Subject: B-flat trumpet for our own label

Hello,

We run a brass shop with a teaching studio. Our working players and older students ask for a B-flat trumpet with three piston valves and a medium-large bore, with a darker sound and a warmer colour than the yellow-brass horns they own. We expect to sell 150 a year.

Our case takes a horn 540 mm long with a bell up to 140 mm across. Long rehearsals tire the arms, so please stay under 1.5 kg. Players bring their own mouthpieces with the standard trumpet shank: 1:20 taper, 9.7 mm at the tip, 25 mm engaged.

It plays at A = 440 Hz, must tune down by at least a semitone, and must hold that setting by itself. To correct sharp low notes while playing, the left hand needs at least 15 mm of slide travel on the first valve and 25 mm on the third. The valves should travel no more than 18 mm, need no more than 3.5 N in the playing position, and be back up within 50 ms. Breath reaches 0.2 bar and must not leak noticeably. Water has to be cleared during a few bars' rest, and the player cleans slides and valves at home without tools.

Students are rough. Allow for a 100 N snatch outwards on the third slide, 50 N on whatever the left-hand fingers pull, and 40 N from the right little finger.

A horn should cost us no more than 1,300 euros to make. A local precision metal shop will build it. Its tube bender goes no tighter than 20 mm centreline radius, and nobody there can hammer and bend a seamed bell tube by hand.

Regards,
Purchasing

The designer's answer:

**What the email means in tube length**

A B-flat trumpet needs about 1,380 mm of air column with its mouthpiece, so about 1,320 mm is ours. A semitone down is 6% more, or 82 mm, which is 41 mm of slide pull. The valves must add about 169, 82 and 261 mm for a tone, a semitone and a tone and a half. The second loop is so short that it governs the tubing.

**Design decisions**

1. **Air enters the front valve.** The leadpipe runs forward on the right, turns in the main slide and comes back into valve 3. The air then crosses valves 2 and 1 and leaves on the left into the bell. Entering valve 1 instead would take the return tube past valve 2, whose loop crosses its path. The loop's legs leave 20 − 13.7 = 6.3 mm between them, and the return tube is 13.5 mm. The bender's 20 mm radius sets how far leadpipe and bell tail stand to each side of the valves: 20 mm.

2. **One cast crook for all three valve loops.** Bent at 20 mm, a U alone uses 63 of the second loop's 82 mm and leaves under 10 mm a leg for elbow and slide. A cast crook of 10 mm radius uses 31 mm. The cost aim calls for one pattern, so the first slide leans 30 degrees to bring its ports to the same 20 mm leg spacing. Where elbows are also too tight to bend, turned domes open directly into the casing.

3. **Pistons with one-piece cast windways.** The casing bore is 17 mm. Stroke is 16 mm: two 11.7 mm holes directly above each other then keep 4.3 mm of shell between them. Each piston needs three crossing windways. Nine separately shaped tubes a horn would cost too much fitting, so each piston gets one bronze casting, brazed into a nickel-silver shell. The shell is ground to 16.985 mm afterwards.

4. **Spring above the piston.** Under it, the pressed piston leaves 6.5 mm over the cap's floor, and 12 coils of 0.5 mm wire fill 6 mm of that, in the place where water collects. Above, in a slotted barrel, the spring still has 10.5 mm. Its rate is 70,000 × 0.5⁴ / (8 × 7.5³ × 12) = 0.108 N/mm. Compressed 16.5 mm at rest and 32.5 mm when pressed, it gives 1.8 to 3.5 N. The moving parts weigh an estimated 57 g, which takes off 0.56 N in the playing position. An acetal guide stands in the slot, with its tabs in casing notches, and stops the piston turning.

5. **Two slides hold, two run.** All inner tubes are nickel silver, ground to 12.72 mm in reamed 12.75 mm brass bores. The main and second slides must keep their setting, so the last 2 mm of each inner tube is left at 12.76 mm and lapped to its own bore. The first and third run freely on grease and carry a ring each. The main slide pulls 54 mm and still has 17 mm engaged in its shorter leg.

6. **A screw stops the third slide.** A lug on the slide strikes the plain 3 mm pin of a screw held in a post on the fixed tube. With 100 N at the pin's end, 4.1 mm from its root, stress is 410 / 2.65 = 155 MPa. Taking the screw out by hand frees the slide for cleaning.

7. **Copper bell in three pieces.** Copper gives the colour and is soft enough to spin. A seamed cone, filled and bent, needs the hand skill that the shop lacks. Tail, bow and stem are therefore two pressed halves of 0.5 mm copper, and only the last 53 mm, from 43 mm bore, is spun. The seams are welded and dressed flush. The rim rolls round a 2 mm wire.

8. **Braces and grips.** Two long braces tie leadpipe to bell. Short ones tie both to the valve block, and one joins two of the fixed slide tubes in front of it. The little-finger hook sees 40 N × 8.75 mm at its root, where it is 5 × 2.45 mm: 350 / 5.0 = 70 MPa.

9. **Water key on the main crook.** The pad sits 16.3 mm from the pivot and swings 16 degrees, so it opens 4.5 mm over a 3 mm hole.

**Making, at 150 a year**

- Casings, balusters, caps, stems, buttons, barrels, posts, short braces: turned from C360 bar. Casings are reamed and honed after brazing, so that the heat cannot spoil the bore.
- Receiver and leadpipe: C260, bored and honed to tapers that each widen towards an open end.
- Larger bends: annealed C260 tube, one radius a piece.
- Slide tubes and ferrules: drawn tube, faced and chamfered.
- Valve crooks: investment-cast brass with 1 mm walls, both sockets cut in one set-up.
- Hook, long braces, ring foot: C260, milled or bent.
- Springs: coiled from stainless wire. Felts and cork: cut from sheet.
- Bought: O-rings 18 × 1.5, which keep the bottom caps from shaking loose; M2 × 16 pivot screw; rubber key sleeve.

**Assembly**

1. Braze casings, spacers, knuckles and balusters; ream and hone the bores. Braze the stop post and the stop lug to their tubes and ream those.
2. Weld the bell and roll its rim.
3. Soft-solder the fixed slide tubes, then, in a fixture, the bell, the braces and the leadpipe with its hook.
4. Solder each slide with its legs sitting in their mates, which keeps them parallel. Lap the dragging tips.
5. Brush, mask the sliding faces and lacquer. Braze, grind and lap the pistons.
6. Fit guides, springs, stems, felts, caps and buttons; oil the valves and grease the slides.
7. Fit stop screw and water key; test for leaks.

**Check against the email**

- Bore: met, 11.7 mm (0.460 in), which the trade calls medium-large.
- Length: met, 490 mm of 540; the pulled main slide stays behind the bell's rim.
- Bell: met, 124.6 mm of 140 over the rim.
- Mass: met by estimate, about 1.25 kg of 1.5; to be weighed.
- Mouthpiece: met; the 1:20 socket is 9.7 mm wide 25 mm in, and runs 2 mm past the shank's tip.
- Concert A: to be tested, as the reserve is only about 1% of an estimated length. It is a second-valve note, and 1,365 + 82 mm of air against 1,380 + 82 puts it 18 cents sharp with the main slide home, so the player pulls it down to pitch. The valve loops come out at an estimated 169.5, 82 and 273 mm. With legs longer by 6, 4.5 and 5 mm, single valves would play about 14, 11 and 23 cents flat, and slides cannot shorten them. The third loop mostly sounds with valve 2, where two tones take 26% of 1,380, or 359 mm, and leave it 277; the other 2 mm a leg cover the estimate. Alone it still plays about 13 cents flat, but valves 1 and 2 give that note.
- Pitch of the open horn: to be tested. Leadpipe and upper leg 329, crook 97, return 118, knuckles and valves 124 and bell 637 make about 1,305 mm. That is about 19 cents sharp of the 1,320 mm aimed at, and each degree colder takes off 3 cents, so the slide still reaches pitch in a room 6 degrees colder. With legs 6 mm longer the horn would be flat there even with the slide home. The first horn's pitch has to show whether this reserve is enough; if not, the tubing has to be shortened.
- Semitone down: met by estimate, 54 mm of pull against 48.5: 7.5 to come down to pitch and 41 for the semitone. The rest covers a room 4 degrees warmer; in a hotter one the slide must go further, into its last 17 mm of engagement.
- Holding the setting: to be tested; it depends on a fitter's lapping, and these tubes are not interchangeable.
- Slide travel: met, 20 and 30 mm against 15 and 25.
- Valve travel: met, 16 mm of 18.
- Valve force: to be measured. An estimated 2.95 N at most before friction leaves 0.55 N of the 3.5 for that and the spring's tolerance; if they take more, the spring has to be softer.
- Valve return: to be tested. A mean 2.1 N on 57 g gives about 29 ms before oil drag.
- Leaks at 0.2 bar: to be tested. Piston play is 0.015 mm before tolerances.
- Water: met for the main slide, which has the key. Missed for the third slide, which must be drawn out, stop screw first, and that takes longer than a few bars. Its crook needs a water key of its own, whose room beside the main slide has to be worked out. The model that follows still lacks this key and cannot be released without it.
- Cleaning: met, without tools; caps and stop screw turn by hand, and all four slides draw out.
- 100 N snatch: to be tested. At the stop lug's foot, 100 N at the tip, 6.5 mm out, gives 650 / 33.7 = 19 MPa, several times what soft solder holds for long. The lug is therefore brazed to its tube before that is reamed, like the stop post.
- 50 N and 40 N grips: to be tested on the first horn. The finger ring's seam, 9.6 × 4.5 mm, sees 50 × 12 / 69 = 8.7 MPa, again too much for soft solder in the long run. The thumb post's foot, 11 mm across, sees 50 × 17.5 / 131 = 6.7 MPa, which is too much as well. Both rings have to be brazed to their feet, and the thumb post to its tube before that is reamed; the model still has all three joints soft-soldered.
- Darker sound: to be tested by players.
- Cost: not costed; the shop has to quote against the 1,300 euros before release. One crook pattern, one-piece windways and one length for both main inner tubes serve it.

**Weak spots still open**

- The second slide has only 8.5 mm engaged, because longer legs would play flat. Tuning down a semitone takes 2.5 mm of pull there and leaves 6 mm. Pulled 6 mm, it has only 2.5 mm engaged and is nearly out. How far it may be pulled and still hold has to be settled on the first horn.
- The fifth from low C to G is an estimated 26 cents wide; the tapers of leadpipe and bell have to be reworked to narrow it.
- Port alignment depends on felts chosen to thickness.
- The first slide has no outward stop. With rough students it needs one, which has yet to be designed.
- A piston can be assembled half a turn out, and the horn then does not blow. Barrel slot and guide must be reshaped to fit together one way only.
- The windway castings have sharp inside corners, and those of valves 2 and 3 have thin patches of wall; the first castings need checking.

design.py (build123d, millimetres) builds the pieces and their assembly, and ends with product, the parts list, where each made piece names the folder of its shop programs. Its other words: bodies: what moves as one, the first standing still; joins: how the copies of a body hold; joints: a tree, each at 0 in the pose drawn; holds_by: the pair that keeps a setting, or hand, or load; stops: copies that meet at the end of a range; springs: their two ends; order: each copy with the way it comes from, and how far; show: about six seconds of the product at work; stands: false if it is held, hung or bolted down; comes_out: pulls right out; yearly: how many are made in a year; spec: the ratings, loads, sizes and flows of such a product. Part 1 of 2:

FILE: design.py
"""B-flat trumpet: three piston valves, copper bell, satin brass body."""
from math import asin, cos, degrees, hypot, radians, sin

from build123d import *


# Tubing. The open horn is 1305 long with the slide home: sharp of B-flat, so that the player tunes by pulling, in a cool room too
BORE, TUBE_D, WALL = 11.7, 12.7, 0.5
SLEEVE_D, SLEEVE_BORE = 13.5, 12.75
SLIDE_D, SLIDE_LEAD_IN = 12.72, 0.3  # inner slide tubes, ground
DRAG_D, DRAG_L = 12.76, 2  # the tips of the main and second slides' tubes are lapped to drag in their own greased bores, and so keep the setting
GAP, EDGE = 0.05, 0.2  # solder gap, edge break
LAP = 6  # of a tube in its socket
SIDE, LEAD_Z = 20, 112  # leadpipe and bell tail lie this far to each side of the valves

# Valve casings; heights from the underside of the bottom caps
VALVE_PITCH, STROKE = 24, 16
CASING_D, CASING_BORE = 20.5, 17
CAP_PITCH, RELIEF, RELIEF_CUT, CAP_RELIEF = 0.5, 1, 0.8, 1.5  # cap threads and their undercuts
FOOT_Z, FOOT_THREAD, SHOULDER_Z = 6.5, 19, 15.25
LINE_Z, LINE_W, LINE_DEPTH = 83, 0.5, 0.2
BALUSTER_Z, BALUSTER_D, BALUSTER_H, BALUSTER_NOSE = 85, 22.5, 42, 2.5
BALUSTER_BORE, TOP_THREAD, TOP_THREAD_H = 19, 21, 6
LEDGE_Z, LEDGE_LEAD_IN, GUIDE_Z = 92, 0.7, 90  # rim of the casing inside the baluster, and floor of its notches
SPACER_ZS, SPACER_D, SPACER_NECK = (25, 75.5), 6.5, 4.5
PEG_D, PEG_H = 3, 0.8
BOTTOM_CAP_H, BAND_D, BAND_Z, BAND_H, DRAIN_D = 14, 22, 7, 2.5, 3
O_RING_BORE, O_RING_CORD = 18, 1.5
SKIRT_D, SKIRT_H, RIM_D, RIM_H, CROWN_D, CROWN_H = 22.5, 5.5, 23.5, 2.5, 19.5, 2
WELL_D, WELL_H, STEM_HOLE = 16.5, 3, 5.5

# Knuckles and ports
UPPER_Z, LOWER_Z, INLET_Z = 61, 41, 50
LINK_ZS = (49, 39)  # between valves 1 and 2, and 2 and 3
KNUCKLE_R = 20  # the tightest that the tube bears
FIRST_TURN = 77.5
DOME_OUT, DOME_TURN, DOME_L, DOME_LINE = 8, 45, 12.5, 5
DOME_FLOOR, FIRST_DOME_L = 3.5, 9.5
STRAIGHT_L, ASIDE = 17.5, 1.5  # straight knuckles lie so far left of the valves' plane, clear of the ports beside them
CROOK_D, CROOK_R, CROOK_LEG, SOCKET = 13.7, (UPPER_Z - LOWER_Z) / 2, 5, 4
BENT_HOLE, DOME_HOLE = 12.85, CROOK_D + 2 * GAP
SKEW, BENT_ASIDE = 21, 1.25  # where a bent knuckle passes the casing's wall it has turned so far, and points so far past the axis
DOME_SIDE, FIRST_SIDE = DOME_OUT * sin(radians(DOME_TURN)), KNUCKLE_R * (1 - cos(radians(FIRST_TURN)))
FIRST_LEAN = degrees(asin((FIRST_SIDE - DOME_SIDE) / (2 * CROOK_R)))
FIRST_UPPER_Z = LOWER_Z + 2 * CROOK_R * cos(radians(FIRST_LEAN))
PORTS = {  # bearing, offset, height and hole: low and high port of the open horn, low and high port of the loop
    1: ((90 + SKEW, -BENT_ASIDE, LOWER_Z, BENT_HOLE), (0, ASIDE, LINK_ZS[0], SLEEVE_BORE),
        (180 + FIRST_TURN - SKEW, BENT_ASIDE, LOWER_Z, BENT_HOLE), (180 + DOME_TURN, 0, FIRST_UPPER_Z, DOME_HOLE)),
    2: ((0, ASIDE, LINK_ZS[1], SLEEVE_BORE), (180, -ASIDE, LINK_ZS[0], SLEEVE_BORE),
        (270, 0, LOWER_Z, DOME_HOLE), (270, 0, UPPER_Z, DOME_HOLE)),
    3: ((180, -ASIDE, LINK_ZS[1], SLEEVE_BORE), (270 + SKEW, -BENT_ASIDE, INLET_Z, BENT_HOLE),
        (0, ASIDE, LOWER_Z, SLEEVE_BORE), (0, ASIDE, UPPER_Z, SLEEVE_BORE)),
}

# Pistons and their trim
PISTON_D, PISTON_BORE, PISTON_Z, PISTON_TOP, PISTON_LEAD_IN = CASING_BORE - 0.015, 16, 29, 87, 0.35
PLUG_D, PLUG_H, FLANGE_D, FLANGE_H = PISTON_BORE - 2 * GAP, 1.5, 16.5, 0.5
WINDWAY_D, LINER_D, MOUTH_OUT, RUN_OUT, LINER_POST_D, VENT_OUT = 11.5, 14, 7, 8, 4, 4.5
KNEES = {  # each windway is an arc through this point
    1: ((1, 3.5, 44), (-3.5, 0, 57), (-0.5, -0.5, 70.5)),
    2: ((-3, 2, 46), (2, -5, 56), (-2.5, 1, 68.5)),
    3: ((-0.5, -2, 44.5), (-2, 3, 57), (0, -0.5, 71)),
}
BARREL_D, BARREL_TOP, SLOT_Z, SLOT_H, SLOT_R = 12, 123.5, PISTON_TOP + FLANGE_H, 24.5, 1.6
GUIDE_L, GUIDE_T, TAB_WS, GUIDE_BOSS_D, GUIDE_BOSS_H, GUIDE_PLAY = 18.7, 2, (5, 4), 6.6, 1.5, 0.1
STEM_THREAD, STEM_PITCH, STEM_THREAD_H, COLLAR_D, COLLAR_H = 10, 0.75, 5, 13, 1.5
STEM_D, BUTTON_D, BUTTON_H, BUTTON_ROUND = 5, 16, 3.5, 1.2
M3, M3_CORE, M3_PITCH, SHANK_L, STEM_DRILL = 3, 2.5, 0.5, 5, 9
FELT_HOLE, FELT_T, CAP_FELT_D = 6, 2, WELL_D + 0.5
SPRING_D, SPRING_WIRE, SPRING_COILS, SPRING_FREE = 8, 0.5, 12, 43
LINER_TOP = PISTON_TOP - PLUG_H - GAP
CAP_Z = BALUSTER_Z + BALUSTER_H - SKIRT_H
CAP_H = SKIRT_H + RIM_H + CROWN_H
FELT_Z = CAP_Z + CAP_H - WELL_H
BUTTON_Z = FELT_Z + FELT_T + STROKE
SPRING_Z = GUIDE_Z + GUIDE_T
SPRING_L = BARREL_TOP - STEM_THREAD_H - SPRING_Z

# Receiver and leadpipe; lengths along x from the middle valve
RECEIVER_X, RECEIVER_L, RECEIVER_D = -167, 83, 14
SHANK_TIP, SHANK_TAPER, SHANK_IN, SHANK_GAP = 9.7, 1 / 20, 25, 2  # standard trumpet mouthpiece shank
VENTURI_D, PIPE_BORE = 8.7, 9.1
LEADPIPE_L, LEADPIPE_D = 138, 13.5
SLEEVE_X = RECEIVER_X + RECEIVER_L + LEADPIPE_L

# Slides: x of each crook's centre, and the lengths of the tubes
MAIN_X, MAIN_R, MAIN_LEG, MAIN_PULL = 162, (LEAD_Z - INLET_Z) / 2, 9, 54
FIRST_X, FIRST_PULL = -86, 20
SECOND_PULL = 6
THIRD_X, THIRD_THROW = 143, 30
MAIN_INNER, FIRST_INNER, SHORT_INNER, SECOND_INNER, THIRD_INNER, LONG_INNER = 92, 41.5, 35, 12.5, 82, 100
FERRULE, CROOK_FERRULE, LEAD_SLEEVE, MAIN_UPPER, MAIN_UPPER_D, MAIN_LOWER = 13, 8, 27, 78, 14, 103
THIRD_UPPER, THIRD_LOWER, THIRD_SLEEVE, FIRST_UPPER, FIRST_OUTER = 81.5, 67.5, 35, 41.5, 37.5
BEAD_D, BEAD_W, BEAD_ROUND = 15, 1.5, 0.5
STUB, LONG_STUB = SOCKET + LAP, SOCKET + CROOK_FERRULE + LAP
RING_W, RING_WALL, RING_ROUND = 4.5, 1.5, 0.6
FINGER_RING_X, FINGER_RING_D, THUMB_RING_X, THUMB_RING_D = 73.5, 24, -58, 28
THUMB_LEAN = 25
THUMB_POST_D, THUMB_POST_H = 11, 3.5
KNOB_D, KNOB_H, KNOB_NECK, KNOB_NECK_H, KNOB_ROUND = 6.5, 2.5, 4, 2.5, 1
STOP_X, STOP_LEAN, POST_D, POST_H, POST_LINES = 98.5, 28, 8, 6, (-1, 1)
STOP_HEAD_D, STOP_HEAD_H, STOP_NECK_D, STOP_NECK_H = 7.5, 2.5, 5.5, 2.5
M4, M4_CORE, M4_PITCH, STOP_L, STOP_PIN_D = 4, 3.3, 0.7, 11, 3
LUG_D, LUG_H = 7, 6.5
POST_OUT = 2 * CROOK_R * sin(radians(STOP_LEAN))

# Bell
BOW_X, BOW_RS, BELL_RISE, BELL_LEAN = -138.5, (28, 38), 1, 1
BELL_LINE = (  # inside radius, and length from the tail's end
    (BORE / 2, 0), (6.1, 97), (6.5, 185), (7.1, 265), (7.7, 321), (8.5, 368), (9.8, 417), (11.7, 466),
    (14.3, 515), (17.1, 554), (21.4, 584), (26.5, 604), (34, 620), (45, 630.5), (60.5, 637))
FLARE_AT = 584  # the weld between stem and flare, dressed flush
RIM_WIRE, RIM_CURL = 2, 290
TAIL_X = -VALVE_PITCH - KNUCKLE_R - LAP - EDGE

# Braces and hook
STRIP_T, STRAP_W, LEAF_W, LEAF_L, LEAF_TIP, LEAF_POINT = 2.5, 3.5, 8, 28, 2, 10
HOLLOW = 1.1  # seat under a leaf
BRACE_TURN, BRACE_R, BRACE_RUN, REAR_BRACE_X, FRONT_BRACE_X = 60, 4, 21, -110, 76.5
HOOK_X, HOOK_R, HOOK_TURN, HOOK_TIP, HOOK_FOOT = 54.5, 7.5, 164, 10.5, 26
HOOK_W, HOOK_T, HOOK_TOE, HOOK_SEAT = 5, 3, 1.5, 0.5
RING_FOOT_L, RING_FOOT_T, RING_SEAT = 16, 3, 1
FINGER_RING_Z = RING_FOOT_T - HOLLOW - RING_SEAT + FINGER_RING_D / 2
LEAD_PAD_D, BELL_PAD_D, PAD_WRAP, TUBE_BRACE_D, TUBE_BRACE_X = 13, 11, 3, 5, 84

# Water key; radii and bearings from the centre of the main crook
NIPPLE_AT, PIVOT_AT, PIVOT_R, KEY_LIFT = -63, -40, 41.7, 16
NIPPLE_D, NIPPLE_FLANGE, SPOUT_D, NIPPLE_H = 8, 1, 5.5, 2
LIP_D = 4.8
LEVER_D, LEVER_R, LEVER_FROM, LEVER_TO, HANDLE_L = 3.5, 45, -68, -23, 11
GRIP_D, GRIP_BORE, GRIP_L, GRIP_NOSE, GRIP_TIP = 5.5, 3, 14, 4, 2.5
CUP_D, CUP_H, CUP_BACK, CUP_SEAT = 9, 2, 5, 0.5
CORK_D, CORK_T, CORK_SUNK, CORK_SQUEEZE = 7.5, 2, 1, 0.2
SADDLE_W, SADDLE_L, EAR_T, SADDLE_DEPTH = 16, 6, 2, 6.2
M2, M2_CLEAR, SCREW_HEAD_D, SCREW_HEAD_H = 2, 2.2, 4, 1.6
HUB_D, HUB_L = 4.5, SADDLE_W - 2 * EAR_T - 0.2
KEY_WIRE, COIL_R, COIL_PITCH, COIL_WRAP, COIL_SIDE, COIL_PRELOAD = 1, 3, 1.05, 919, 5.3, 22
SPRING_HEEL, SPRING_ARM, SPRING_BEND, SPRING_TOE = 3, 6, 2, 2.5
CREST_R = MAIN_R + TUBE_D / 2
CUP_R = CREST_R + NIPPLE_H - CORK_SQUEEZE + CORK_T - CORK_SUNK

UP, DOWN = (Align.CENTER, Align.CENTER, Align.MIN), (Align.CENTER, Align.CENTER, Align.MAX)
CUT = Mode.SUBTRACT


def polar(r, bearing, z=0):
    return Vector(r * cos(radians(bearing)), r * sin(radians(bearing)), z)


def turned(*outline):
    """A solid about z from (diameter, height) corners."""
    with BuildPart() as part:
        with BuildSketch(Plane.XZ):
            Polygon(*[(d / 2, z) for d, z in outline], align=None)
        revolve(axis=Axis.Z)
    return part.part


def band(inner, outer, z, h):
    return turned((inner, z), (outer, z), (outer, z + h), (inner, z + h))


def drilled(d, top, depth):
    """A blind hole with the point of a 140 degree drill."""
    return turned((0, top), (d, top), (d, top - depth), (0, top - depth - 0.182 * d))


def seat(d, z, along="x"):
    """The room for a round of diameter d, and its solder, that crosses the z axis at height z."""
    return Solid.make_cylinder(d / 2 + GAP, 100, Plane((-50, 0, z), z_dir=(1, 0, 0))).rotate(Axis.Z, 90 * (along == "y"))


def rims(part, d, *heights):
    return [e for e in part.edges().filter_by(GeomType.CIRCLE) if abs(2 * e.radius - d) < 1e-3 and any(abs(e.arc_center.Z - z) < 1e-3 for z in heights)]


def piped(path, d, bore=0):
    with BuildPart() as part:
        with BuildSketch(Plane(path @ 0, z_dir=path % 0)):
            Circle(d / 2)
            if bore:
                Circle(bore / 2, mode=CUT)
        sweep(path=path)
    return part.part


def port(bearing, offset, z):
    """A port's z axis points out of the casing."""
    return Plane(polar(offset, bearing + 90, z), z_dir=polar(1, bearing))


def domed(d, length):
    """A round along z whose lower end is half a ball about the origin."""
    with BuildPart() as part:
        with BuildSketch(Plane.XZ), Locations((0, length)):
            SlotCenterToCenter(2 * length, d, rotation=90)
            Rectangle(d, 2 * length, align=(Align.MIN, Align.MAX), mode=Mode.INTERSECT)
        revolve(axis=Axis.Z)
    return part.part


def along(x, y, z, way=1):
    """Lays a piece's z axis along the trumpet; its x axis stands upright."""
    return Plane((x, y, z), x_dir=(0, 0, 1), z_dir=(way, 0, 0)).location


def dome_at(bearing, z):
    return Rot(0, 0, bearing - DOME_TURN) * along(DOME_SIDE, DOME_SIDE, z)


def make_casing(valve):
    """The knuckles are let through the wall and brazed, and the bore is reamed and honed after that; the guide's tabs lie in the two notches."""
    with BuildPart() as casing:
        add(band(CASING_BORE, FOOT_THREAD, FOOT_Z, SHOULDER_Z - FOOT_Z))
        add(band(CASING_BORE, CASING_D, SHOULDER_Z, BALUSTER_Z - SHOULDER_Z))
        add(band(CASING_BORE, BALUSTER_BORE - GAP, BALUSTER_Z, LEDGE_Z - BALUSTER_Z))
        chamfer(rims(casing, FOOT_THREAD, FOOT_Z), 2 * EDGE)
        chamfer(rims(casing, CASING_BORE, LEDGE_Z), LEDGE_LEAD_IN)
        add(band(FOOT_THREAD - RELIEF_CUT, CASING_D, SHOULDER_Z - 2 * RELIEF, 2 * RELIEF), mode=CUT)
        add(band(CASING_D - 2 * LINE_DEPTH, CASING_D, LINE_Z, LINE_W), mode=CUT)
        for bearing, offset, z, hole in PORTS[valve]:
            add(dome_at(bearing, z) * domed(hole, DOME_L) if hole == DOME_HOLE else port(bearing, offset, z) * band(0, hole, 0, CASING_D), mode=CUT)
        for bearing, z in spacer_seats(valve):
            with Locations(Plane(polar(CASING_D / 2 - PEG_H, bearing, z), z_dir=polar(1, bearing))):
                Cylinder(PEG_D / 2, 2 * PEG_H, align=UP, mode=CUT)
        for side, w in zip((1, -1), TAB_WS):
            with Locations((0, side * CASING_BORE / 2, GUIDE_Z)):
                Box(w + GUIDE_PLAY, w, LEDGE_Z - GUIDE_Z, align=UP, mode=CUT)
    return casing.part


def spacer_seats(valve):
    return [(bearing, z) for bearing in {1: [0], 2: [0, 180], 3: [180]}[valve] for z in SPACER_ZS]


def make_baluster():
    neck = BALUSTER_H - TOP_THREAD_H
    with BuildPart() as baluster:
        add(turned((BALUSTER_BORE, 0), (CASING_D, 0), (BALUSTER_D, BALUSTER_NOSE), (BALUSTER_D, neck), (TOP_THREAD, neck), (TOP_THREAD, BALUSTER_H), (BALUSTER_BORE, BALUSTER_H)))
        fillet(rims(baluster, BALUSTER_D, BALUSTER_NOSE), 2 * BALUSTER_NOSE)
        chamfer(rims(baluster, TOP_THREAD, BALUSTER_H), 2 * EDGE)
        add(band(TOP_THREAD - RELIEF_CUT, BALUSTER_D, neck, RELIEF), mode=CUT)
    return baluster.part


def make_spacer():
    half = (VALVE_PITCH - CASING_D) / 2
    with BuildPart() as spacer:
        with BuildSketch(Plane.XZ):
            with BuildLine():
                bead = ThreePointArc((SPACER_NECK / 2, -half), (SPACER_D / 2, 0), (SPACER_NECK / 2, half))
                Polyline(bead @ 1, (0, half), (0, -half), bead @ 0)
            make_face()
        revolve(axis=Axis.Z)
        Cylinder((PEG_D - GAP) / 2, 2 * (half + PEG_H - GAP))
    return spacer.part


def make_bottom_cap():
    """The hole vents and drains the room under the piston; the O-ring seals nothing, it keeps the cap from shaking loose."""
    with BuildPart() as cap:
        Cylinder(CASING_D / 2, BOTTOM_CAP_H, align=UP)
        add(band(CASING_D, BAND_D, BAND_Z, BAND_H))
        chamfer(rims(cap, CASING_D, 0) + rims(cap, BAND_D, BAND_Z, BAND_Z + BAND_H), 2 * EDGE)
        add(band(0, FOOT_THREAD, FOOT_Z, BOTTOM_CAP_H), mode=CUT)
        add(band(0, FOOT_THREAD + EDGE, FOOT_Z, CAP_RELIEF), mode=CUT)
        Hole(DRAIN_D / 2)
    return cap.part


def make_top_cap():
    """The well holds the felt that stops the button; the room over the piston breathes past the stem."""
    with BuildPart() as cap:
        Cylinder(SKIRT_D / 2, SKIRT_H, align=UP)
        add(band(0, RIM_D, SKIRT_H, RIM_H))
        add(band(0, CROWN_D, SKIRT_H + RIM_H, CROWN_H))
        fillet(rims(cap, RIM_D, SKIRT_H + RIM_H) + rims(cap, CROWN_D, CAP_H), 1)
        add(band(0, TOP_THREAD, 0, SKIRT_H), mode=CUT)
        add(band(0, TOP_THREAD + EDGE, SKIRT_H - CAP_RELIEF, CAP_RELIEF), mode=CUT)
        add(band(0, WELL_D, CAP_H - WELL_H, WELL_H), mode=CUT)
        Hole(STEM_HOLE / 2)
    return cap.part


def mouths(valve):
    """The ends of each windway. The lowest serves at rest; the other two lead into the loop and out of it."""
    low, high, loop_low, loop_high = (port(*p[:3]).location for p in PORTS[valve])
    up = Pos(0, 0, STROKE)
    return (low, high), (up * low, up * loop_low), (up * high, up * loop_high)


def windways(valve):
    lines = []
    for knee, ends in zip(KNEES[valve], mouths(valve)):
        a, b = ((end * Pos(0, 0, MOUTH_OUT)).position for end in ends)
        with BuildLine() as line:
            arc = ThreePointArc(a, knee, b)
            Line(a - arc % 0 * RUN_OUT, a)
            Line(b, b + arc % 1 * RUN_OUT)
        lines.append(line.wire())
    return lines


def make_piston(valve):
    """A thin shell, ground after its liners and barrel are brazed in."""
    with BuildPart() as piston:
        add(band(PISTON_BORE, PISTON_D, PISTON_Z, PISTON_TOP - PISTON_Z))
        chamfer(rims(piston, PISTON_D, PISTON_Z), PISTON_LEAD_IN)
        with Locations(*[end for ends in mouths(valve) for end in ends]):
            Cylinder(BORE / 2, PISTON_D, align=UP, mode=CUT)
    return piston.part


def make_liners(valve):
    with BuildPart() as liners:
        for line in windways(valve):
            add(piped(line, LINER_D))
        add(band(0, PLUG_D, PISTON_Z, LINER_TOP - PISTON_Z), mode=Mode.INTERSECT)
        add(band(0, PLUG_D, PISTON_Z, PLUG_H))
        add(band(0, LINER_POST_D, PISTON_Z, LOWER_Z - PISTON_Z))
        for line in windways(valve):
            add(piped(line, WINDWAY_D), mode=CUT)
        add(Pos(VENT_OUT, 0) * band(0, DRAIN_D, PISTON_Z, PLUG_H), mode=CUT)
    return liners.part


def make_barrel():
    """It closes the piston's top and holds the spring; the guide stands in its slot, clear of both ends while the felts give."""
    with BuildPart() as barrel:
        add(band(0, PLUG_D, PISTON_TOP - PLUG_H, PLUG_H))
        add(band(0, FLANGE_D, PISTON_TOP, FLANGE_H))
        add(band(0, BARREL_D, PISTON_TOP, BARREL_TOP - PISTON_TOP))
        add(drilled(STEM_THREAD - STEM_PITCH, BARREL_TOP, BARREL_TOP - SLOT_Z), mode=CUT)
        add(band(0, STEM_THREAD, BARREL_TOP - STEM_THREAD_H - RELIEF, BARREL_TOP), mode=CUT)
        add(band(0, DRAIN_D, PISTON_TOP - PLUG_H, 2 * PLUG_H), mode=CUT)
        with BuildSketch(Plane.XZ), Locations((0, SLOT_Z + SLOT_H / 2)):
            RectangleRounded(TAB_WS[0] + GUIDE_PLAY, SLOT_H, SLOT_R)
        extrude(amount=BARREL_D, both=True, mode=CUT)
    return barrel.part


def make_guide():
    """With its wide and its narrow tab it lies flat one way round only; the boss centres the spring."""
    with BuildPart() as guide:
        with BuildSketch():
            wide, narrow = (w / 2 for w in TAB_WS)
            side = [(narrow, -GUIDE_L), (narrow, -BARREL_D / 2 - 2), (wide, -BARREL_D / 2), (wide, GUIDE_L)]
            Polygon(*side, *[(-x, y) for x, y in side[::-1]], align=None)
            Circle(GUIDE_L / 2, mode=Mode.INTERSECT)
        extrude(amount=GUIDE_T)
        with BuildSketch(Plane.XY.offset(GUIDE_T)):
            SlotOverall(GUIDE_BOSS_D, TAB_WS[1], rotation=90)
        extrude(amount=GUIDE_BOSS_H)
    return guide.part

def make_valve_spring():
    with BuildPart() as spring:
        Cylinder(SPRING_D / 2, SPRING_L, align=UP)
        Hole(SPRING_D / 2 - SPRING_WIRE)
    return spring.part


def make_stem():
    """The plug carries the spring's top end; its short, fine thread is about as strong as the slotted barrel."""
    top = BUTTON_Z - BARREL_TOP
    with BuildPart() as stem:
        Cylinder(STEM_THREAD / 2, STEM_THREAD_H, align=DOWN)
        Cylinder(COLLAR_D / 2, COLLAR_H, align=UP)
        Cylinder(STEM_D / 2, top, align=UP)
        chamfer(rims(stem, STEM_THREAD, -STEM_THREAD_H), 0.5)
        add(band(STEM_THREAD - 1.5 * STEM_PITCH, COLLAR_D, -1.5 * RELIEF, 1.5 * RELIEF), mode=CUT)
        add(drilled(M3_CORE, top, STEM_DRILL), mode=CUT)
        add(band(0, M3, top - SHANK_L - RELIEF, top), mode=CUT)
    return stem.part

def make_button():
    with BuildPart() as button:
        Cylinder(BUTTON_D / 2, BUTTON_H, align=UP)
        fillet(button.edges().filter_by(GeomType.CIRCLE), BUTTON_ROUND)
        Cylinder(M3 / 2, SHANK_L, align=DOWN)
        chamfer(rims(button, M3, -SHANK_L), 2 * EDGE)
        add(band(M3 - RELIEF_CUT, STEM_D, -RELIEF, RELIEF), mode=CUT)
    return button.part


def make_felt(d):
    with BuildPart() as felt:
        Cylinder(d / 2, FELT_T, align=UP)
        Hole(FELT_HOLE / 2)
    return felt.part


def make_o_ring():
    with BuildPart() as ring:
        Torus((O_RING_BORE + O_RING_CORD) / 2, O_RING_CORD / 2)
    return ring.part


def make_straight_knuckle(length=STRAIGHT_L, casings=(0,)):
    with BuildPart() as knuckle:
        Cylinder(TUBE_D / 2, length, align=UP)
        Hole(BORE / 2)
        for z in casings:
            add(seat(CASING_BORE, z).translate((0, ASIDE, 0)), mode=CUT)
    return knuckle.part


def make_link():
    return make_straight_knuckle(VALVE_PITCH, (0, VALVE_PITCH))


def make_bent_knuckle(turn=90):
    with BuildPart() as knuckle:
        with BuildLine() as line:
            arc = JernArc((0, 0), (1, 0), KNUCKLE_R, turn)
            PolarLine(arc @ 1, LAP, turn)
        add(piped(line.wire(), TUBE_D, BORE))
        Cylinder(CASING_BORE / 2 + GAP, 2 * TUBE_D, mode=CUT)
    return knuckle.part


def make_domed_knuckle(length=DOME_L):
    with BuildPart() as knuckle:
        add(domed(CROOK_D, length))
        add(domed(BORE, length), mode=CUT)
        add(band(0, SLEEVE_BORE, DOME_FLOOR, length), mode=CUT)
        add(band(CROOK_D - LINE_DEPTH, CROOK_D, DOME_LINE - LINE_W, LINE_W), mode=CUT)
        chamfer(rims(knuckle, CROOK_D, length) + rims(knuckle, SLEEVE_BORE, length), EDGE / 2)
        add(seat(CASING_BORE, -DOME_SIDE).translate((0, DOME_SIDE, 0)), mode=CUT)
    return knuckle.part


def make_stub(length):
    with BuildPart() as tube:
        Cylinder(TUBE_D / 2, length, align=UP)
        Hole(BORE / 2)
    return tube.part


def make_inner_tube(length, drags=False):
    with BuildPart() as tube:
        add(band(BORE, SLIDE_D, 0, length))
        if drags:
            add(band(BORE, DRAG_D, length - DRAG_L, DRAG_L))
        chamfer(rims(tube, DRAG_D if drags else SLIDE_D, length), SLIDE_LEAD_IN)
    return tube.part


def make_outer_tube(length, d=SLEEVE_D):
    with BuildPart() as tube:
        Cylinder(d / 2, length, align=UP)
        Hole(SLEEVE_BORE / 2)
        chamfer(tube.edges().filter_by(GeomType.CIRCLE), EDGE / 2)
    return tube.part


def make_bead():
    """It stiffens the mouth of the third slide's upper tube."""
    with BuildPart() as bead:
        add(band(SLEEVE_D + GAP, BEAD_D, 0, BEAD_W))
        fillet(rims(bead, BEAD_D, 0, BEAD_W), BEAD_ROUND)
    return bead.part


def u_line(r, leg):
    with BuildLine() as line:
        arc = CenterArc((0, 0), r, -90, 180)
        Line((-leg, -r), arc @ 0)
        Line(arc @ 1, (-leg, r))
    return line.wire()


def make_crook():
    # Too tight for the tube bender: cast seamless round a core, with a thicker wall
    with BuildPart() as crook:
        add(piped(u_line(CROOK_R, CROOK_LEG), CROOK_D, BORE))
        with BuildSketch(Plane.YZ.offset(-CROOK_LEG)), Locations((CROOK_R, 0), (-CROOK_R, 0)):
            Circle(SLEEVE_BORE / 2)
        extrude(amount=SOCKET, mode=CUT)
    return crook.part


def make_main_crook():
    with BuildPart() as crook:
        add(piped(u_line(MAIN_R, MAIN_LEG), TUBE_D, BORE))
        with Locations(Plane(polar(MAIN_R, NIPPLE_AT), z_dir=polar(1, NIPPLE_AT))):
            Cylinder(DRAIN_D / 2, TUBE_D, align=UP, mode=CUT)
    return crook.part


def make_receiver():
    floor, socket = SHANK_IN + SHANK_GAP, RECEIVER_L - LAP
    with BuildPart() as receiver:
        Cylinder(RECEIVER_D / 2, RECEIVER_L, align=UP)
        chamfer(receiver.edges().filter_by(GeomType.CIRCLE), 2 * EDGE)
        add(turned((0, 0), (SHANK_TIP + SHANK_TAPER * SHANK_IN, 0), (SHANK_TIP - SHANK_TAPER * SHANK_GAP, floor), (0, floor)), mode=CUT)
        add(turned((0, floor), (VENTURI_D, floor), (PIPE_BORE, socket), (0, socket)), mode=CUT)
        add(band(0, SLEEVE_BORE, socket, LAP), mode=CUT)
    return receiver.part


def make_leadpipe():
    with BuildPart() as pipe:
        Cylinder(LEADPIPE_D / 2, LEADPIPE_L, align=UP)
        add(band(0, TUBE_D, -LAP, LEADPIPE_L + 2 * LAP))
        add(turned((0, -LAP), (PIPE_BORE, -LAP), (BORE, LEADPIPE_L + LAP), (0, LEADPIPE_L + LAP)), mode=CUT)
    return pipe.part


BELL_INSIDE = Edge.make_spline([Vector(p) for p in BELL_LINE])


def bell_u(length):
    return BELL_INSIDE.param_at_point(BELL_INSIDE.intersect(Edge.make_line((0, length), (100, length))).vertex())


def bell_point(u, out):
    """A point so far outside the bell's inner face: radius and length."""
    return BELL_INSIDE @ u + (BELL_INSIDE % u).rotate(Axis.Z, -90) * out


RIM_CENTRE = bell_point(1, WALL + RIM_WIRE / 2)


def bow_line():
    """The bell's axis from the ferrule to the flare: tail, bow and stem."""
    with BuildLine() as line:
        tail = Line((TAIL_X - BOW_X, 0), (0, 0))
        lower = JernArc(tail @ 1, tail % 1, BOW_RS[0], -90)
        upper = JernArc(lower @ 1, lower % 1, BOW_RS[1], BELL_RISE - 90)
        PolarLine(upper @ 1, FLARE_AT - tail.length - lower.length - upper.length, BELL_RISE)
    return line.wire()


def bow_sections():
    """For each stretch of that line: planes across it, with the inside radius there."""
    stretches, start = [], 0
    for edge, count in zip(bow_line().order_edges(), (3, 6, 6, 14)):
        stretches.append([(Plane(edge @ (k / count), x_dir=(0, 0, 1), z_dir=edge % (k / count)), (BELL_INSIDE @ bell_u(start + edge.length * k / count)).X) for k in range(count + 1)])
        start += edge.length
    return stretches


def make_bell_bow(side):
    with BuildPart() as half:
        for stretch in bow_sections():
            for plane, r in stretch:
                with BuildSketch(plane):
                    Circle(r + WALL)
                    Circle(r, mode=CUT)
                    split(bisect_by=Plane.YZ, keep=Keep.TOP if side > 0 else Keep.BOTTOM)
            loft()
    return half.part


def make_bell(flange=0):
    """The spun flare; with a flange, as it is before its rim is rolled round the wire."""
    start = bell_u(FLARE_AT)
    with BuildPart() as bell:
        with BuildSketch(Plane.XZ):
            with BuildLine():
                way = BELL_INSIDE % 1
                sides = [Spline([bell_point(start + (1 - start) * k / 30, out) for k in range(31)], tangents=(BELL_INSIDE % start, way)) for out in (0, WALL)]
                if flange:
                    ends = [Line(side @ 1, side @ 1 + way * flange) for side in sides]
                else:
                    ends = [JernArc(side @ 1, way, (side @ 1 - RIM_CENTRE).length, -RIM_CURL) for side in sides]
                Line(sides[0] @ 0, sides[1] @ 0)
                Line(ends[0] @ 1, ends[1] @ 1)
            make_face()
        revolve(axis=Axis.Z)
        split(bisect_by=Plane.XY.offset(FLARE_AT + GAP))
    return bell.part


def make_rim_wire():
    with BuildPart() as wire:
        Torus(RIM_CENTRE.X, RIM_WIRE / 2)
    return wire.part


def leaf(length):
    """Outline of a soldering foot, from the bend at x = 0 to its point."""
    side = [(0, LEAF_W / 2), (length - LEAF_POINT, LEAF_W / 2), (length, LEAF_TIP / 2)]
    return [(x, -y) for x, y in side] + side[::-1]


def make_leaf(length):
    """The foot lies on a tube under it, whose crest is the x axis."""
    with BuildPart() as foot:
        with BuildSketch(Plane.XZ.offset(HOLLOW - STRIP_T)) as outline:
            Polygon(*leaf(length), align=None)
            fillet(outline.vertices().group_by(Axis.X)[1], LEAF_POINT)
        extrude(amount=STRIP_T)
    return foot.part


def hollow(r, length):
    """The seat milled under a leaf; it runs out in the bend behind it."""
    return Solid.make_cylinder(r + GAP, length + LEAF_POINT, Plane((-LEAF_POINT, -r, 0), z_dir=(1, 0, 0)))


def strap(line):
    """It widens in each bend to the leaf's width, so that the seat leaves it as strong as its middle."""
    with BuildPart() as part:
        for edge, widths in zip(line.order_edges(), ((LEAF_W, STRAP_W), (STRAP_W, STRAP_W), (STRAP_W, LEAF_W))):
            for k in range(5):
                with BuildSketch(Plane(edge @ (k / 4), x_dir=(0, 0, 1), z_dir=edge % (k / 4))):
                    Rectangle(widths[0] + (widths[1] - widths[0]) * k / 4, STRIP_T)
            loft()
    return part.part


def brace_line(span, slope):
    """Middle of the strap between two feet whose seats are span apart."""
    r, back = BRACE_R + STRIP_T / 2, STRIP_T / 2 - HOLLOW
    rise = span - 2 * back - r * (1 + cos(radians(slope)) - 2 * cos(radians(BRACE_TURN)))
    with BuildLine() as line:
        first = JernArc((0, back), (1, 0), r, BRACE_TURN)
        middle = PolarLine(first @ 1, rise / sin(radians(BRACE_TURN)), BRACE_TURN)
        JernArc(middle @ 1, middle % 1, r, -slope - BRACE_TURN)
    return line.wire()


def brace_feet(line):
    back = Pos(0, HOLLOW - STRIP_T / 2)
    return [Plane(line @ 0, x_dir=(-1, 0, 0), z_dir=(0, 0, -1)).location * back, Plane(line @ 1, x_dir=line % 1, z_dir=(0, 0, -1)).location * back]


def make_brace(span, slope, hollow_rs):
    """It steadies leadpipe and bell against each other; the short braces on the valves carry them."""
    line = brace_line(span, slope)
    with BuildPart() as brace:
        add(strap(line))
        for foot, r in zip(brace_feet(line), hollow_rs):
            add(foot * make_leaf(LEAF_L))
            add(foot * hollow(r, LEAF_L), mode=CUT)
    return brace.part


def hook_outline():
    with BuildSketch() as outline:
        with BuildLine():
            root = Line((0, -HOOK_SEAT), (HOOK_FOOT, -HOOK_SEAT)), Line((0, HOOK_T - HOOK_SEAT), (HOOK_FOOT, HOOK_TOE - HOOK_SEAT))
            Line(root[0] @ 1, root[1] @ 1)
            arcs = [JernArc(side @ 0, (-1, 0), r, -HOOK_TURN) for side, r in zip(root, (HOOK_R + HOOK_T, HOOK_R))]
            tips = [PolarLine(arc @ 1, HOOK_TIP, direction=arc % 1) for arc in arcs]
            TangentArc(tips[0] @ 1, tips[1] @ 1, tangent=tips[0] % 1)
        make_face()
    return outline.face()


def make_hook():
    with BuildPart() as hook:
        extrude(hook_outline(), HOOK_W / 2, both=True)
        add(seat(SLEEVE_D, 0).translate((0, -SLEEVE_D / 2, 0)), mode=CUT)
    return hook.part


def make_ring_foot():
    with BuildPart() as foot:
        with BuildSketch(Plane.XY.offset(-HOLLOW)):
            SlotOverall(RING_FOOT_L, LEAF_W)
        extrude(amount=RING_FOOT_T)
        add(seat(SLEEVE_D, -SLEEVE_D / 2), mode=CUT)
        add(seat(FINGER_RING_D, FINGER_RING_Z, "y"), mode=CUT)
    return foot.part


def make_post(d, h, under, over=0, along="y"):
    """A round post, h high between the crests of the two rounds that it joins."""
    with BuildPart() as post:
        add(band(0, d, -under / 2, under / 2 + h + min(over / 2, PAD_WRAP)))
        add(seat(under, -under / 2), mode=CUT)
        if over:
            add(seat(over, h + over / 2, along), mode=CUT)
    return post.part


def make_ring(d):
    with BuildPart() as ring:
        Cylinder(d / 2, RING_W)
        Hole(d / 2 - RING_WALL)
        fillet(ring.edges().filter_by(GeomType.CIRCLE), RING_ROUND)
    return ring.part


def make_knob():
    with BuildPart() as knob:
        add(band(0, KNOB_D, KNOB_NECK_H, KNOB_H))
        fillet(knob.edges().filter_by(GeomType.CIRCLE), KNOB_ROUND)
        add(make_post(KNOB_NECK, KNOB_NECK_H, CROOK_D))
    return knob.part


def make_stop_post():
    with BuildPart() as post:
        Cylinder(POST_D / 2, POST_H)
        chamfer(post.edges().filter_by(GeomType.CIRCLE), 2 * EDGE)
        for z in POST_LINES:
            add(band(POST_D - 4 * LINE_DEPTH, POST_D, z - LINE_W / 2, LINE_W), mode=CUT)
        Hole(M4 / 2)
        add(seat(SLEEVE_D, 0).translate((0, POST_OUT, 0)), mode=CUT)
    return post.part


def make_stop_screw():
    """The slide's lug strikes the plain pin, clear of the thread."""
    with BuildPart() as screw:
        add(band(0, STOP_HEAD_D, -STOP_NECK_H - STOP_HEAD_H, STOP_HEAD_H))
        chamfer(screw.edges().filter_by(GeomType.CIRCLE), 2 * EDGE)
        Cylinder(STOP_NECK_D / 2, STOP_NECK_H, align=DOWN)
        add(turned((0, 0), (M4, 0), (M4, POST_H), (STOP_PIN_D, POST_H + (M4 - STOP_PIN_D) / 2), (STOP_PIN_D, STOP_L), (0, STOP_L)))
        chamfer(rims(screw, STOP_PIN_D, STOP_L), 2 * EDGE)
        add(band(M4 - 1.5 * M4_PITCH, STOP_NECK_D, 0, RELIEF), mode=CUT)
    return screw.part


def make_nipple():
    with BuildPart() as nipple:
        add(make_post(NIPPLE_D, NIPPLE_FLANGE, TUBE_D))
        add(turned((0, NIPPLE_FLANGE), (SPOUT_D, NIPPLE_FLANGE), (LIP_D, NIPPLE_H), (0, NIPPLE_H)))
        Hole(DRAIN_D / 2)
    return nipple.part


def make_saddle():
    """The pivot is the y axis; the screw tightens on the near ear, which is tapped, and its tip lies in the other."""
    with BuildPart() as saddle:
        with BuildSketch(Plane.XZ):
            Circle(SADDLE_L / 2)
            Rectangle(SADDLE_L, SADDLE_DEPTH, align=(Align.CENTER, Align.MAX))
        extrude(amount=SADDLE_W / 2, both=True)
        with Locations((0, 0, -COIL_R - KEY_WIRE / 2)):
            Box(SADDLE_L, SADDLE_W - 2 * EAR_T, SADDLE_L + COIL_R, align=UP, mode=CUT)
        add(seat(TUBE_D, MAIN_R - PIVOT_R), mode=CUT)
        Cylinder(M2 / 2, SADDLE_W, rotation=(90, 0, 0), mode=CUT)
        Cylinder(M2_CLEAR / 2, SADDLE_W, rotation=(90, 0, 0), align=UP, mode=CUT)
    return saddle.part


def lever_line():
    with BuildLine() as line:
        arc = CenterArc((0, 0), LEVER_R, LEVER_FROM, LEVER_TO - LEVER_FROM)
        PolarLine(arc @ 1, HANDLE_L, direction=arc % 1)
    return line.wire()


def make_lever():
    with BuildPart() as lever:
        add(piped(lever_line(), LEVER_D))
    return lever.part


def make_hub():
    with BuildPart() as hub:
        Cylinder(HUB_D / 2, HUB_L)
        Hole(M2_CLEAR / 2)
        add(seat(LEVER_D, 0).translate((0, LEVER_R - PIVOT_R, 0)), mode=CUT)
    return hub.part


def make_cup():
    back = LEVER_R - CUP_R - LEVER_D / 2 + CUP_SEAT
    with BuildPart() as cup:
        add(turned((0, 0), (CUP_D, 0), (CUP_D, CUP_H), (CUP_BACK, back), (0, back)))
        Cylinder(CORK_D / 2, CORK_SUNK, align=UP, mode=CUT)
        add(seat(LEVER_D, LEVER_R - CUP_R), mode=CUT)
    return cup.part


def make_cork():
    with BuildPart() as cork:
        Cylinder(CORK_D / 2, CORK_T, align=DOWN)
    return cork.part


def make_grip():
    with BuildPart() as grip:
        add(turned((0, 0), (GRIP_D, 0), (GRIP_D, GRIP_L - GRIP_NOSE), (GRIP_TIP, GRIP_L), (0, GRIP_L)))
        fillet(rims(grip, GRIP_D, GRIP_L - GRIP_NOSE), 2 * GRIP_NOSE)
        Cylinder(GRIP_BORE / 2, HANDLE_L, align=UP, mode=CUT)
    return grip.part


def make_key_spring():
    """The heel lies on the saddle, and the toe lifts the lever's handle."""
    with BuildPart() as spring:
        with BuildLine() as line:
            coil = Helix(COIL_PITCH, COIL_PITCH * COIL_WRAP / 360, COIL_R, lefthand=True)
            Line(coil @ 0 - coil % 0 * SPRING_HEEL, coil @ 0)
            arm = Line(coil @ 1, coil @ 1 + coil % 1 * SPRING_ARM)
            across = Vector(0, 0, 1).project_to_plane(Plane((0, 0, 0), z_dir=arm % 1)).normalized()
            bend = TangentArc(arm @ 1, arm @ 1 + (arm % 1 + across) * SPRING_BEND, tangent=arm % 1)
            Line(bend @ 1, bend @ 1 + across * SPRING_TOE)
        add(piped(line.wire(), KEY_WIRE))
    return spring.part


def make_pivot_screw():
    with BuildPart() as screw:
        Cylinder(SCREW_HEAD_D / 2, SCREW_HEAD_H, align=UP)
        fillet(rims(screw, SCREW_HEAD_D, SCREW_HEAD_H), 1)
        Cylinder(M2 / 2, SADDLE_W, align=DOWN)
        with Locations((0, 0, SCREW_HEAD_H)), PolarLocations(0, 2, angular_range=180):
            Box(2.2, 0.5, 1, align=DOWN, mode=CUT)
    return screw.part


def valve(n, z=0):
    return Pos((n - 2) * VALVE_PITCH, 0, z)


def leg(side, x, way=1):
    """On a slide: the upper (1) or lower (-1) leg, x from the end of the crook."""
    return along(x - CROOK_LEG, side * CROOK_R, 0, way)


def on_crook(bearing, r):
    """On the main crook: z outward, x toward the key's handle."""
    return main * Plane(polar(r, bearing), x_dir=polar(1, bearing + 90), z_dir=polar(1, bearing)).location


def bell_at(x):
    """The bell's axis, and the outside radius of its stem."""
    length = (x - bell.position.X) / bell_way.X
    return bell.position + bell_way * length, bell_point(bell_u(length), WALL).X


def bell_pad(x):
    """Place and sizes of a short brace on a baluster; its seat lets the bell slide home into the ferrule."""
    axis, r = bell_at(x + BELL_PAD_D / 2 + LAP)
    place = Plane((x, BALUSTER_D / 2, axis.Z), x_dir=(0, 0, 1), z_dir=(0, 1, 0)).location
    return place, BELL_PAD_D, axis.Y - BALUSTER_D / 2 - r, BALUSTER_D, 2 * r, "y"


def brace_between(x, lead_d):
    """Place, span, slope and seat radii of a long brace from the leadpipe's side to the bell."""
    axis, heel, toe = bell_at(x + BRACE_RUN + LEAF_L / 2)[0], bell_at(x + BRACE_RUN)[1], bell_at(x + BRACE_RUN + LEAF_L)[1]
    across = Vector(0, axis.Y + SIDE, axis.Z - LEAD_Z)
    place = Plane((x, -SIDE, LEAD_Z), x_dir=(1, 0, 0), z_dir=Vector(1, 0, 0).cross(across)).location * Pos(0, lead_d / 2)
    return place, across.length - lead_d / 2 - heel, degrees(asin((toe - heel) / LEAF_L)), (lead_d / 2, toe)


main = Pos(MAIN_X, -SIDE, (INLET_Z + LEAD_Z) / 2) * Rot(90, 0, 0)
first = Pos(FIRST_X, -(FIRST_SIDE + DOME_SIDE) / 2, (LOWER_Z + FIRST_UPPER_Z) / 2) * Rot(90 - FIRST_LEAN, 0, 0) * Rot(0, 180, 0)
second = Rot(0, 0, 270 - DOME_TURN) * Pos(DOME_SIDE + DOME_L + CROOK_LEG, DOME_SIDE, LOWER_Z + CROOK_R) * Rot(90, 0, 0)
third = Pos(THIRD_X, ASIDE, LOWER_Z + CROOK_R) * Rot(90, 0, 0)
bow = Pos(BOW_X, SIDE, LOWER_Z) * Rot(90 - BELL_LEAN, 0, 0)

flare = bow * Plane(bow_line() @ 1, x_dir=(0, 0, -1), z_dir=bow_line() % 1).location
bell, bell_way = flare * Pos(0, 0, -FLARE_AT), Plane(flare).z_dir
thumb = Pos(THUMB_RING_X, -DOME_SIDE, FIRST_UPPER_Z) * Rot(-THUMB_LEAN, 0, 0) * Pos(0, 0, SLEEVE_D / 2)
pivot = on_crook(PIVOT_AT, PIVOT_R)
stop = Pos(STOP_X, ASIDE, LOWER_Z) * Rot(-STOP_LEAN, 0, 0) * Pos(0, -POST_OUT)
rear_brace, *REAR_BRACE = brace_between(REAR_BRACE_X, RECEIVER_D)
front_brace, *FRONT_BRACE = brace_between(FRONT_BRACE_X, SLEEVE_D)
first_pad, *FIRST_PAD = bell_pad(-VALVE_PITCH)
third_pad, *THIRD_PAD = bell_pad(VALVE_PITCH)
TUBE_WAY = Vector(0, -SIDE - ASIDE, INLET_Z - LOWER_Z).normalized()

POSTS = {  # diameter, height, the round under it, the round over it and the way that this runs
    "leadpipe": (LEAD_PAD_D, SIDE - (BALUSTER_D + LEADPIPE_D) / 2, BALUSTER_D, LEADPIPE_D, "y"),
    "first bell": FIRST_PAD,
    "third bell": THIRD_PAD,
    "tube": (TUBE_BRACE_D, hypot(SIDE + ASIDE, INLET_Z - LOWER_Z) - SLEEVE_D, SLEEVE_D, SLEEVE_D, "x"),
    "thumb": (THUMB_POST_D, THUMB_POST_H, SLEEVE_D, THUMB_RING_D, "y"),
    "lug": (LUG_D, LUG_H, SLEEVE_D),
}

if __name__ == "__main__":
    VALVES = (1, 2, 3)
    spacer, baluster, bottom_cap, top_cap, o_ring, link = make_spacer(), make_baluster(), make_bottom_cap(), make_top_cap(), make_o_ring(), make_link()
    barrel, guide, spring, stem, button = make_barrel(), make_guide(), make_valve_spring(), make_stem(), make_button()
    stem_felt, cap_felt = make_felt(COLLAR_D), make_felt(CAP_FELT_D)
    straight, bent, dome, crook = make_straight_knuckle(), make_bent_knuckle(), make_domed_knuckle(), make_crook()
    main_inner, second_inner = make_inner_tube(MAIN_INNER, drags=True), make_inner_tube(SECOND_INNER, drags=True)
    ferrule = make_outer_tube(FERRULE)
    knuckle_end, main_end = VALVE_PITCH + STRAIGHT_L, MAIN_X - MAIN_LEG
    first_dome = valve(1) * dome_at(180 + DOME_TURN, FIRST_UPPER_Z)
    ring_foot = Pos(FINGER_RING_X, ASIDE, UPPER_Z + SLEEVE_D / 2)
    assembly = Compound(children=[
        valve(1) * make_casing(1),  # First casing-1
        valve(2) * make_casing(2),  # Second casing-1
        valve(3) * make_casing(3),  # Third casing-1
        *[along(side * VALVE_PITCH / 2, 0, z) * spacer for side in (-1, 1) for z in SPACER_ZS],  # Spacer
        *[valve(n, z) * along(0, ASIDE, 0) * link for n, z in zip(VALVES, LINK_ZS)],  # Link knuckle
        *[valve(n, BALUSTER_Z) * baluster for n in VALVES],  # Baluster
        *[valve(3, z) * along(0, ASIDE, 0) * straight for z in (LOWER_Z, UPPER_Z)],  # Straight knuckle
        valve(3, INLET_Z) * Rot(0, 0, 270) * bent,  # Bent knuckle-1
        valve(1, LOWER_Z) * Rot(0, 0, 90) * bent,  # Bent knuckle-2
        valve(1, LOWER_Z) * Rot(0, 0, 180 + FIRST_TURN) * Rot(180, 0, 0) * make_bent_knuckle(FIRST_TURN),  # First knuckle-1
        first_dome * make_domed_knuckle(FIRST_DOME_L),  # Short domed knuckle-1
        *[dome_at(270, z) * dome for z in (LOWER_Z, UPPER_Z)],  # Domed knuckle
        along(RECEIVER_X, -SIDE, LEAD_Z) * make_receiver(),  # Receiver-1
        along(RECEIVER_X + RECEIVER_L, -SIDE, LEAD_Z) * make_leadpipe(),  # Leadpipe-1
        along(SLEEVE_X, -SIDE, LEAD_Z) * make_outer_tube(LEAD_SLEEVE),  # Leadpipe sleeve-1
        along(SLEEVE_X + LAP, -SIDE, LEAD_Z) * main_inner,  # Main inner tube-1
        along(VALVE_PITCH + KNUCKLE_R, -SIDE, INLET_Z) * make_outer_tube(MAIN_LOWER),  # Main lower tube-1
        along(-VALVE_PITCH - KNUCKLE_R, SIDE, LOWER_Z, -1) * ferrule,  # Ferrule-1
        bow * make_bell_bow(1),  # Right bell bow-1
        bow * make_bell_bow(-1),  # Left bell bow-1
        bell * make_bell(),  # Bell-1
        bell * Pos(0, 0, RIM_CENTRE.Y) * make_rim_wire(),  # Rim wire-1
        rear_brace * make_brace(*REAR_BRACE),  # Rear brace-1
        front_brace * make_brace(*FRONT_BRACE),  # Front brace-1
        Plane((0, -BALUSTER_D / 2, LEAD_Z), x_dir=(0, 0, 1), z_dir=(0, -1, 0)) * make_post(*POSTS["leadpipe"]),  # Leadpipe brace-1
        first_pad * make_post(*POSTS["first bell"]),  # First bell brace-1
        third_pad * make_post(*POSTS["third bell"]),  # Third bell brace-1
        Plane(TUBE_WAY * SLEEVE_D / 2 + (TUBE_BRACE_X, ASIDE, LOWER_Z), x_dir=(1, 0, 0), z_dir=TUBE_WAY) * make_post(*POSTS["tube"]),  # Tube brace-1
        Pos(HOOK_X, -SIDE, LEAD_Z + SLEEVE_D / 2) * Rot(90, 0, 0) * make_hook(),  # Finger hook-1
        along(SLEEVE_X + LEAD_SLEEVE, -SIDE, LEAD_Z) * make_outer_tube(MAIN_UPPER, MAIN_UPPER_D),  # Main upper tube-1
        main * make_main_crook(),  # Main crook-1
        along(main_end - LAP, -SIDE, INLET_Z) * ferrule,  # Ferrule-2
        along(main_end, -SIDE, INLET_Z, -1) * main_inner,  # Main inner tube-2
        on_crook(NIPPLE_AT, CREST_R) * make_nipple(),  # Nipple-1
        pivot * make_saddle(),  # Saddle-1
        pivot * Rot(-90, 0, 0) * Pos(0, 0, SADDLE_W / 2) * make_pivot_screw(),  # Pivot screw-1
        pivot * Rot(90, 0, 0) * Pos(0, 0, -COIL_SIDE) * Rot(0, 0, -90) * make_key_spring(),  # Key spring-1
        pivot * Rot(90, 0, 0) * make_hub(),  # Key hub-1
        main * make_lever(),  # Key lever-1
        on_crook(NIPPLE_AT, CUP_R) * make_cup(),  # Key cup-1
        on_crook(NIPPLE_AT, CUP_R + CORK_SUNK) * make_cork(),  # Cork-1
        on_crook(LEVER_TO, LEVER_R) * along(0, 0, 0) * make_grip(),  # Key sleeve-1
        *[slide * crook for slide in (first, second, third)],  # Crook
        first * leg(-1, 0, -1) * make_outer_tube(FIRST_OUTER),  # First slide tube-1
        first * leg(-1, SOCKET, -1) * make_inner_tube(SHORT_INNER),  # Short inner tube-1
        first_dome * Pos(0, 0, DOME_FLOOR) * make_inner_tube(FIRST_INNER),  # First inner tube-1
        first * leg(1, 0, -1) * make_outer_tube(FIRST_UPPER),  # First upper tube-1
        first * leg(1, SOCKET, -1) * make_stub(STUB),  # Stub tube-1
        *[second * leg(side, SOCKET, -1) * second_inner for side in (-1, 1)],  # Second inner tube
        thumb * make_post(*POSTS["thumb"]),  # Thumb post-1
        thumb * Pos(0, 0, THUMB_POST_H + THUMB_RING_D / 2) * Rot(90, 0, 0) * make_ring(THUMB_RING_D),  # Thumb ring-1
        second * Pos(CROOK_R, 0, -CROOK_D / 2) * Rot(180, 0, 90) * make_knob(),  # Pull knob-1
        along(knuckle_end - LAP, ASIDE, UPPER_Z) * ferrule,  # Ferrule-3
        along(knuckle_end, ASIDE, UPPER_Z) * make_inner_tube(THIRD_INNER),  # Third inner tube-1
        third * leg(1, SOCKET, -1) * make_stub(LONG_STUB),  # Long stub tube-1
        third * leg(1, 0, -1) * make_outer_tube(CROOK_FERRULE),  # Crook ferrule-1
        third * leg(1, -CROOK_FERRULE, -1) * make_outer_tube(THIRD_UPPER),  # Third upper tube-1
        third * leg(1, EDGE - CROOK_FERRULE - THIRD_UPPER) * make_bead(),  # Slide bead-1
        third * leg(-1, -THIRD_SLEEVE, -1) * make_outer_tube(THIRD_LOWER),  # Third lower tube-1
        third * leg(-1, 0, -1) * make_outer_tube(THIRD_SLEEVE),  # Third sleeve-1
        third * leg(-1, SOCKET, -1) * make_inner_tube(LONG_INNER),  # Long inner tube-1
        ring_foot * make_ring_foot(),  # Ring foot-1
        ring_foot * Pos(0, 0, FINGER_RING_Z) * Rot(90, 0, 0) * make_ring(FINGER_RING_D),  # Finger ring-1
        stop * make_stop_post(),  # Stop post-1
        stop * Pos(0, 0, -POST_H / 2) * make_stop_screw(),  # Stop screw-1
        Pos(STOP_X - THIRD_THROW - (STOP_PIN_D + LUG_D) / 2, ASIDE, UPPER_Z) * Rot(180 - STOP_LEAN, 0, 0) * Pos(0, 0, SLEEVE_D / 2) * make_post(*POSTS["lug"]),  # Stop lug-1
        valve(1) * make_piston(1),  # First piston-1
        valve(2) * make_piston(2),  # Second piston-1
        valve(3) * make_piston(3),  # Third piston-1
        valve(1) * make_liners(1),  # First liners-1
        valve(2) * make_liners(2),  # Second liners-1
        valve(3) * make_liners(3),  # Third liners-1
        *[valve(n) * barrel for n in VALVES],  # Spring barrel
        *[valve(n, GUIDE_Z) * guide for n in VALVES],  # Guide
        *[valve(n, SPRING_Z) * spring for n in VALVES],  # Valve spring
        *[valve(n, BARREL_TOP) * stem for n in VALVES],  # Stem
        *[valve(n, BARREL_TOP + COLLAR_H) * stem_felt for n in VALVES],  # Stem felt
        *[valve(n, FELT_Z) * cap_felt for n in VALVES],  # Cap felt
        *[valve(n, CAP_Z) * top_cap for n in VALVES],  # Top cap
        *[valve(n, BUTTON_Z) * button for n in VALVES],  # Button
        *[valve(n, (BOTTOM_CAP_H + SHOULDER_Z) / 2) * o_ring for n in VALVES],  # O-ring
        *[valve(n) * bottom_cap for n in VALVES],  # Bottom cap
    ])


def made(material, finish, *names):
    return {name: {"folder": name.lower().replace(" ", "_"), "material": material, "finish": finish} for name in names}


def thread(male, d, pitch, z0, z1):
    return {"male": male, "d": d, "pitch": pitch, "from": [0, 0, z0], "to": [0, 0, z1]}


def soldered(*chain):
    return [[a, b, "solder"] for a, b in zip(chain, chain[1:])]


def put(way, travel, *copies):
    return {"put": list(copies), "from": list(way), "travel": travel}


def each(name):
    return [f"{name}-{n}" for n in (1, 2, 3)]


def way_of(place, *direction):
    return list((place * Pos(*direction)).position - place.position)


ORDINALS = {1: "First", 2: "Second", 3: "Third"}
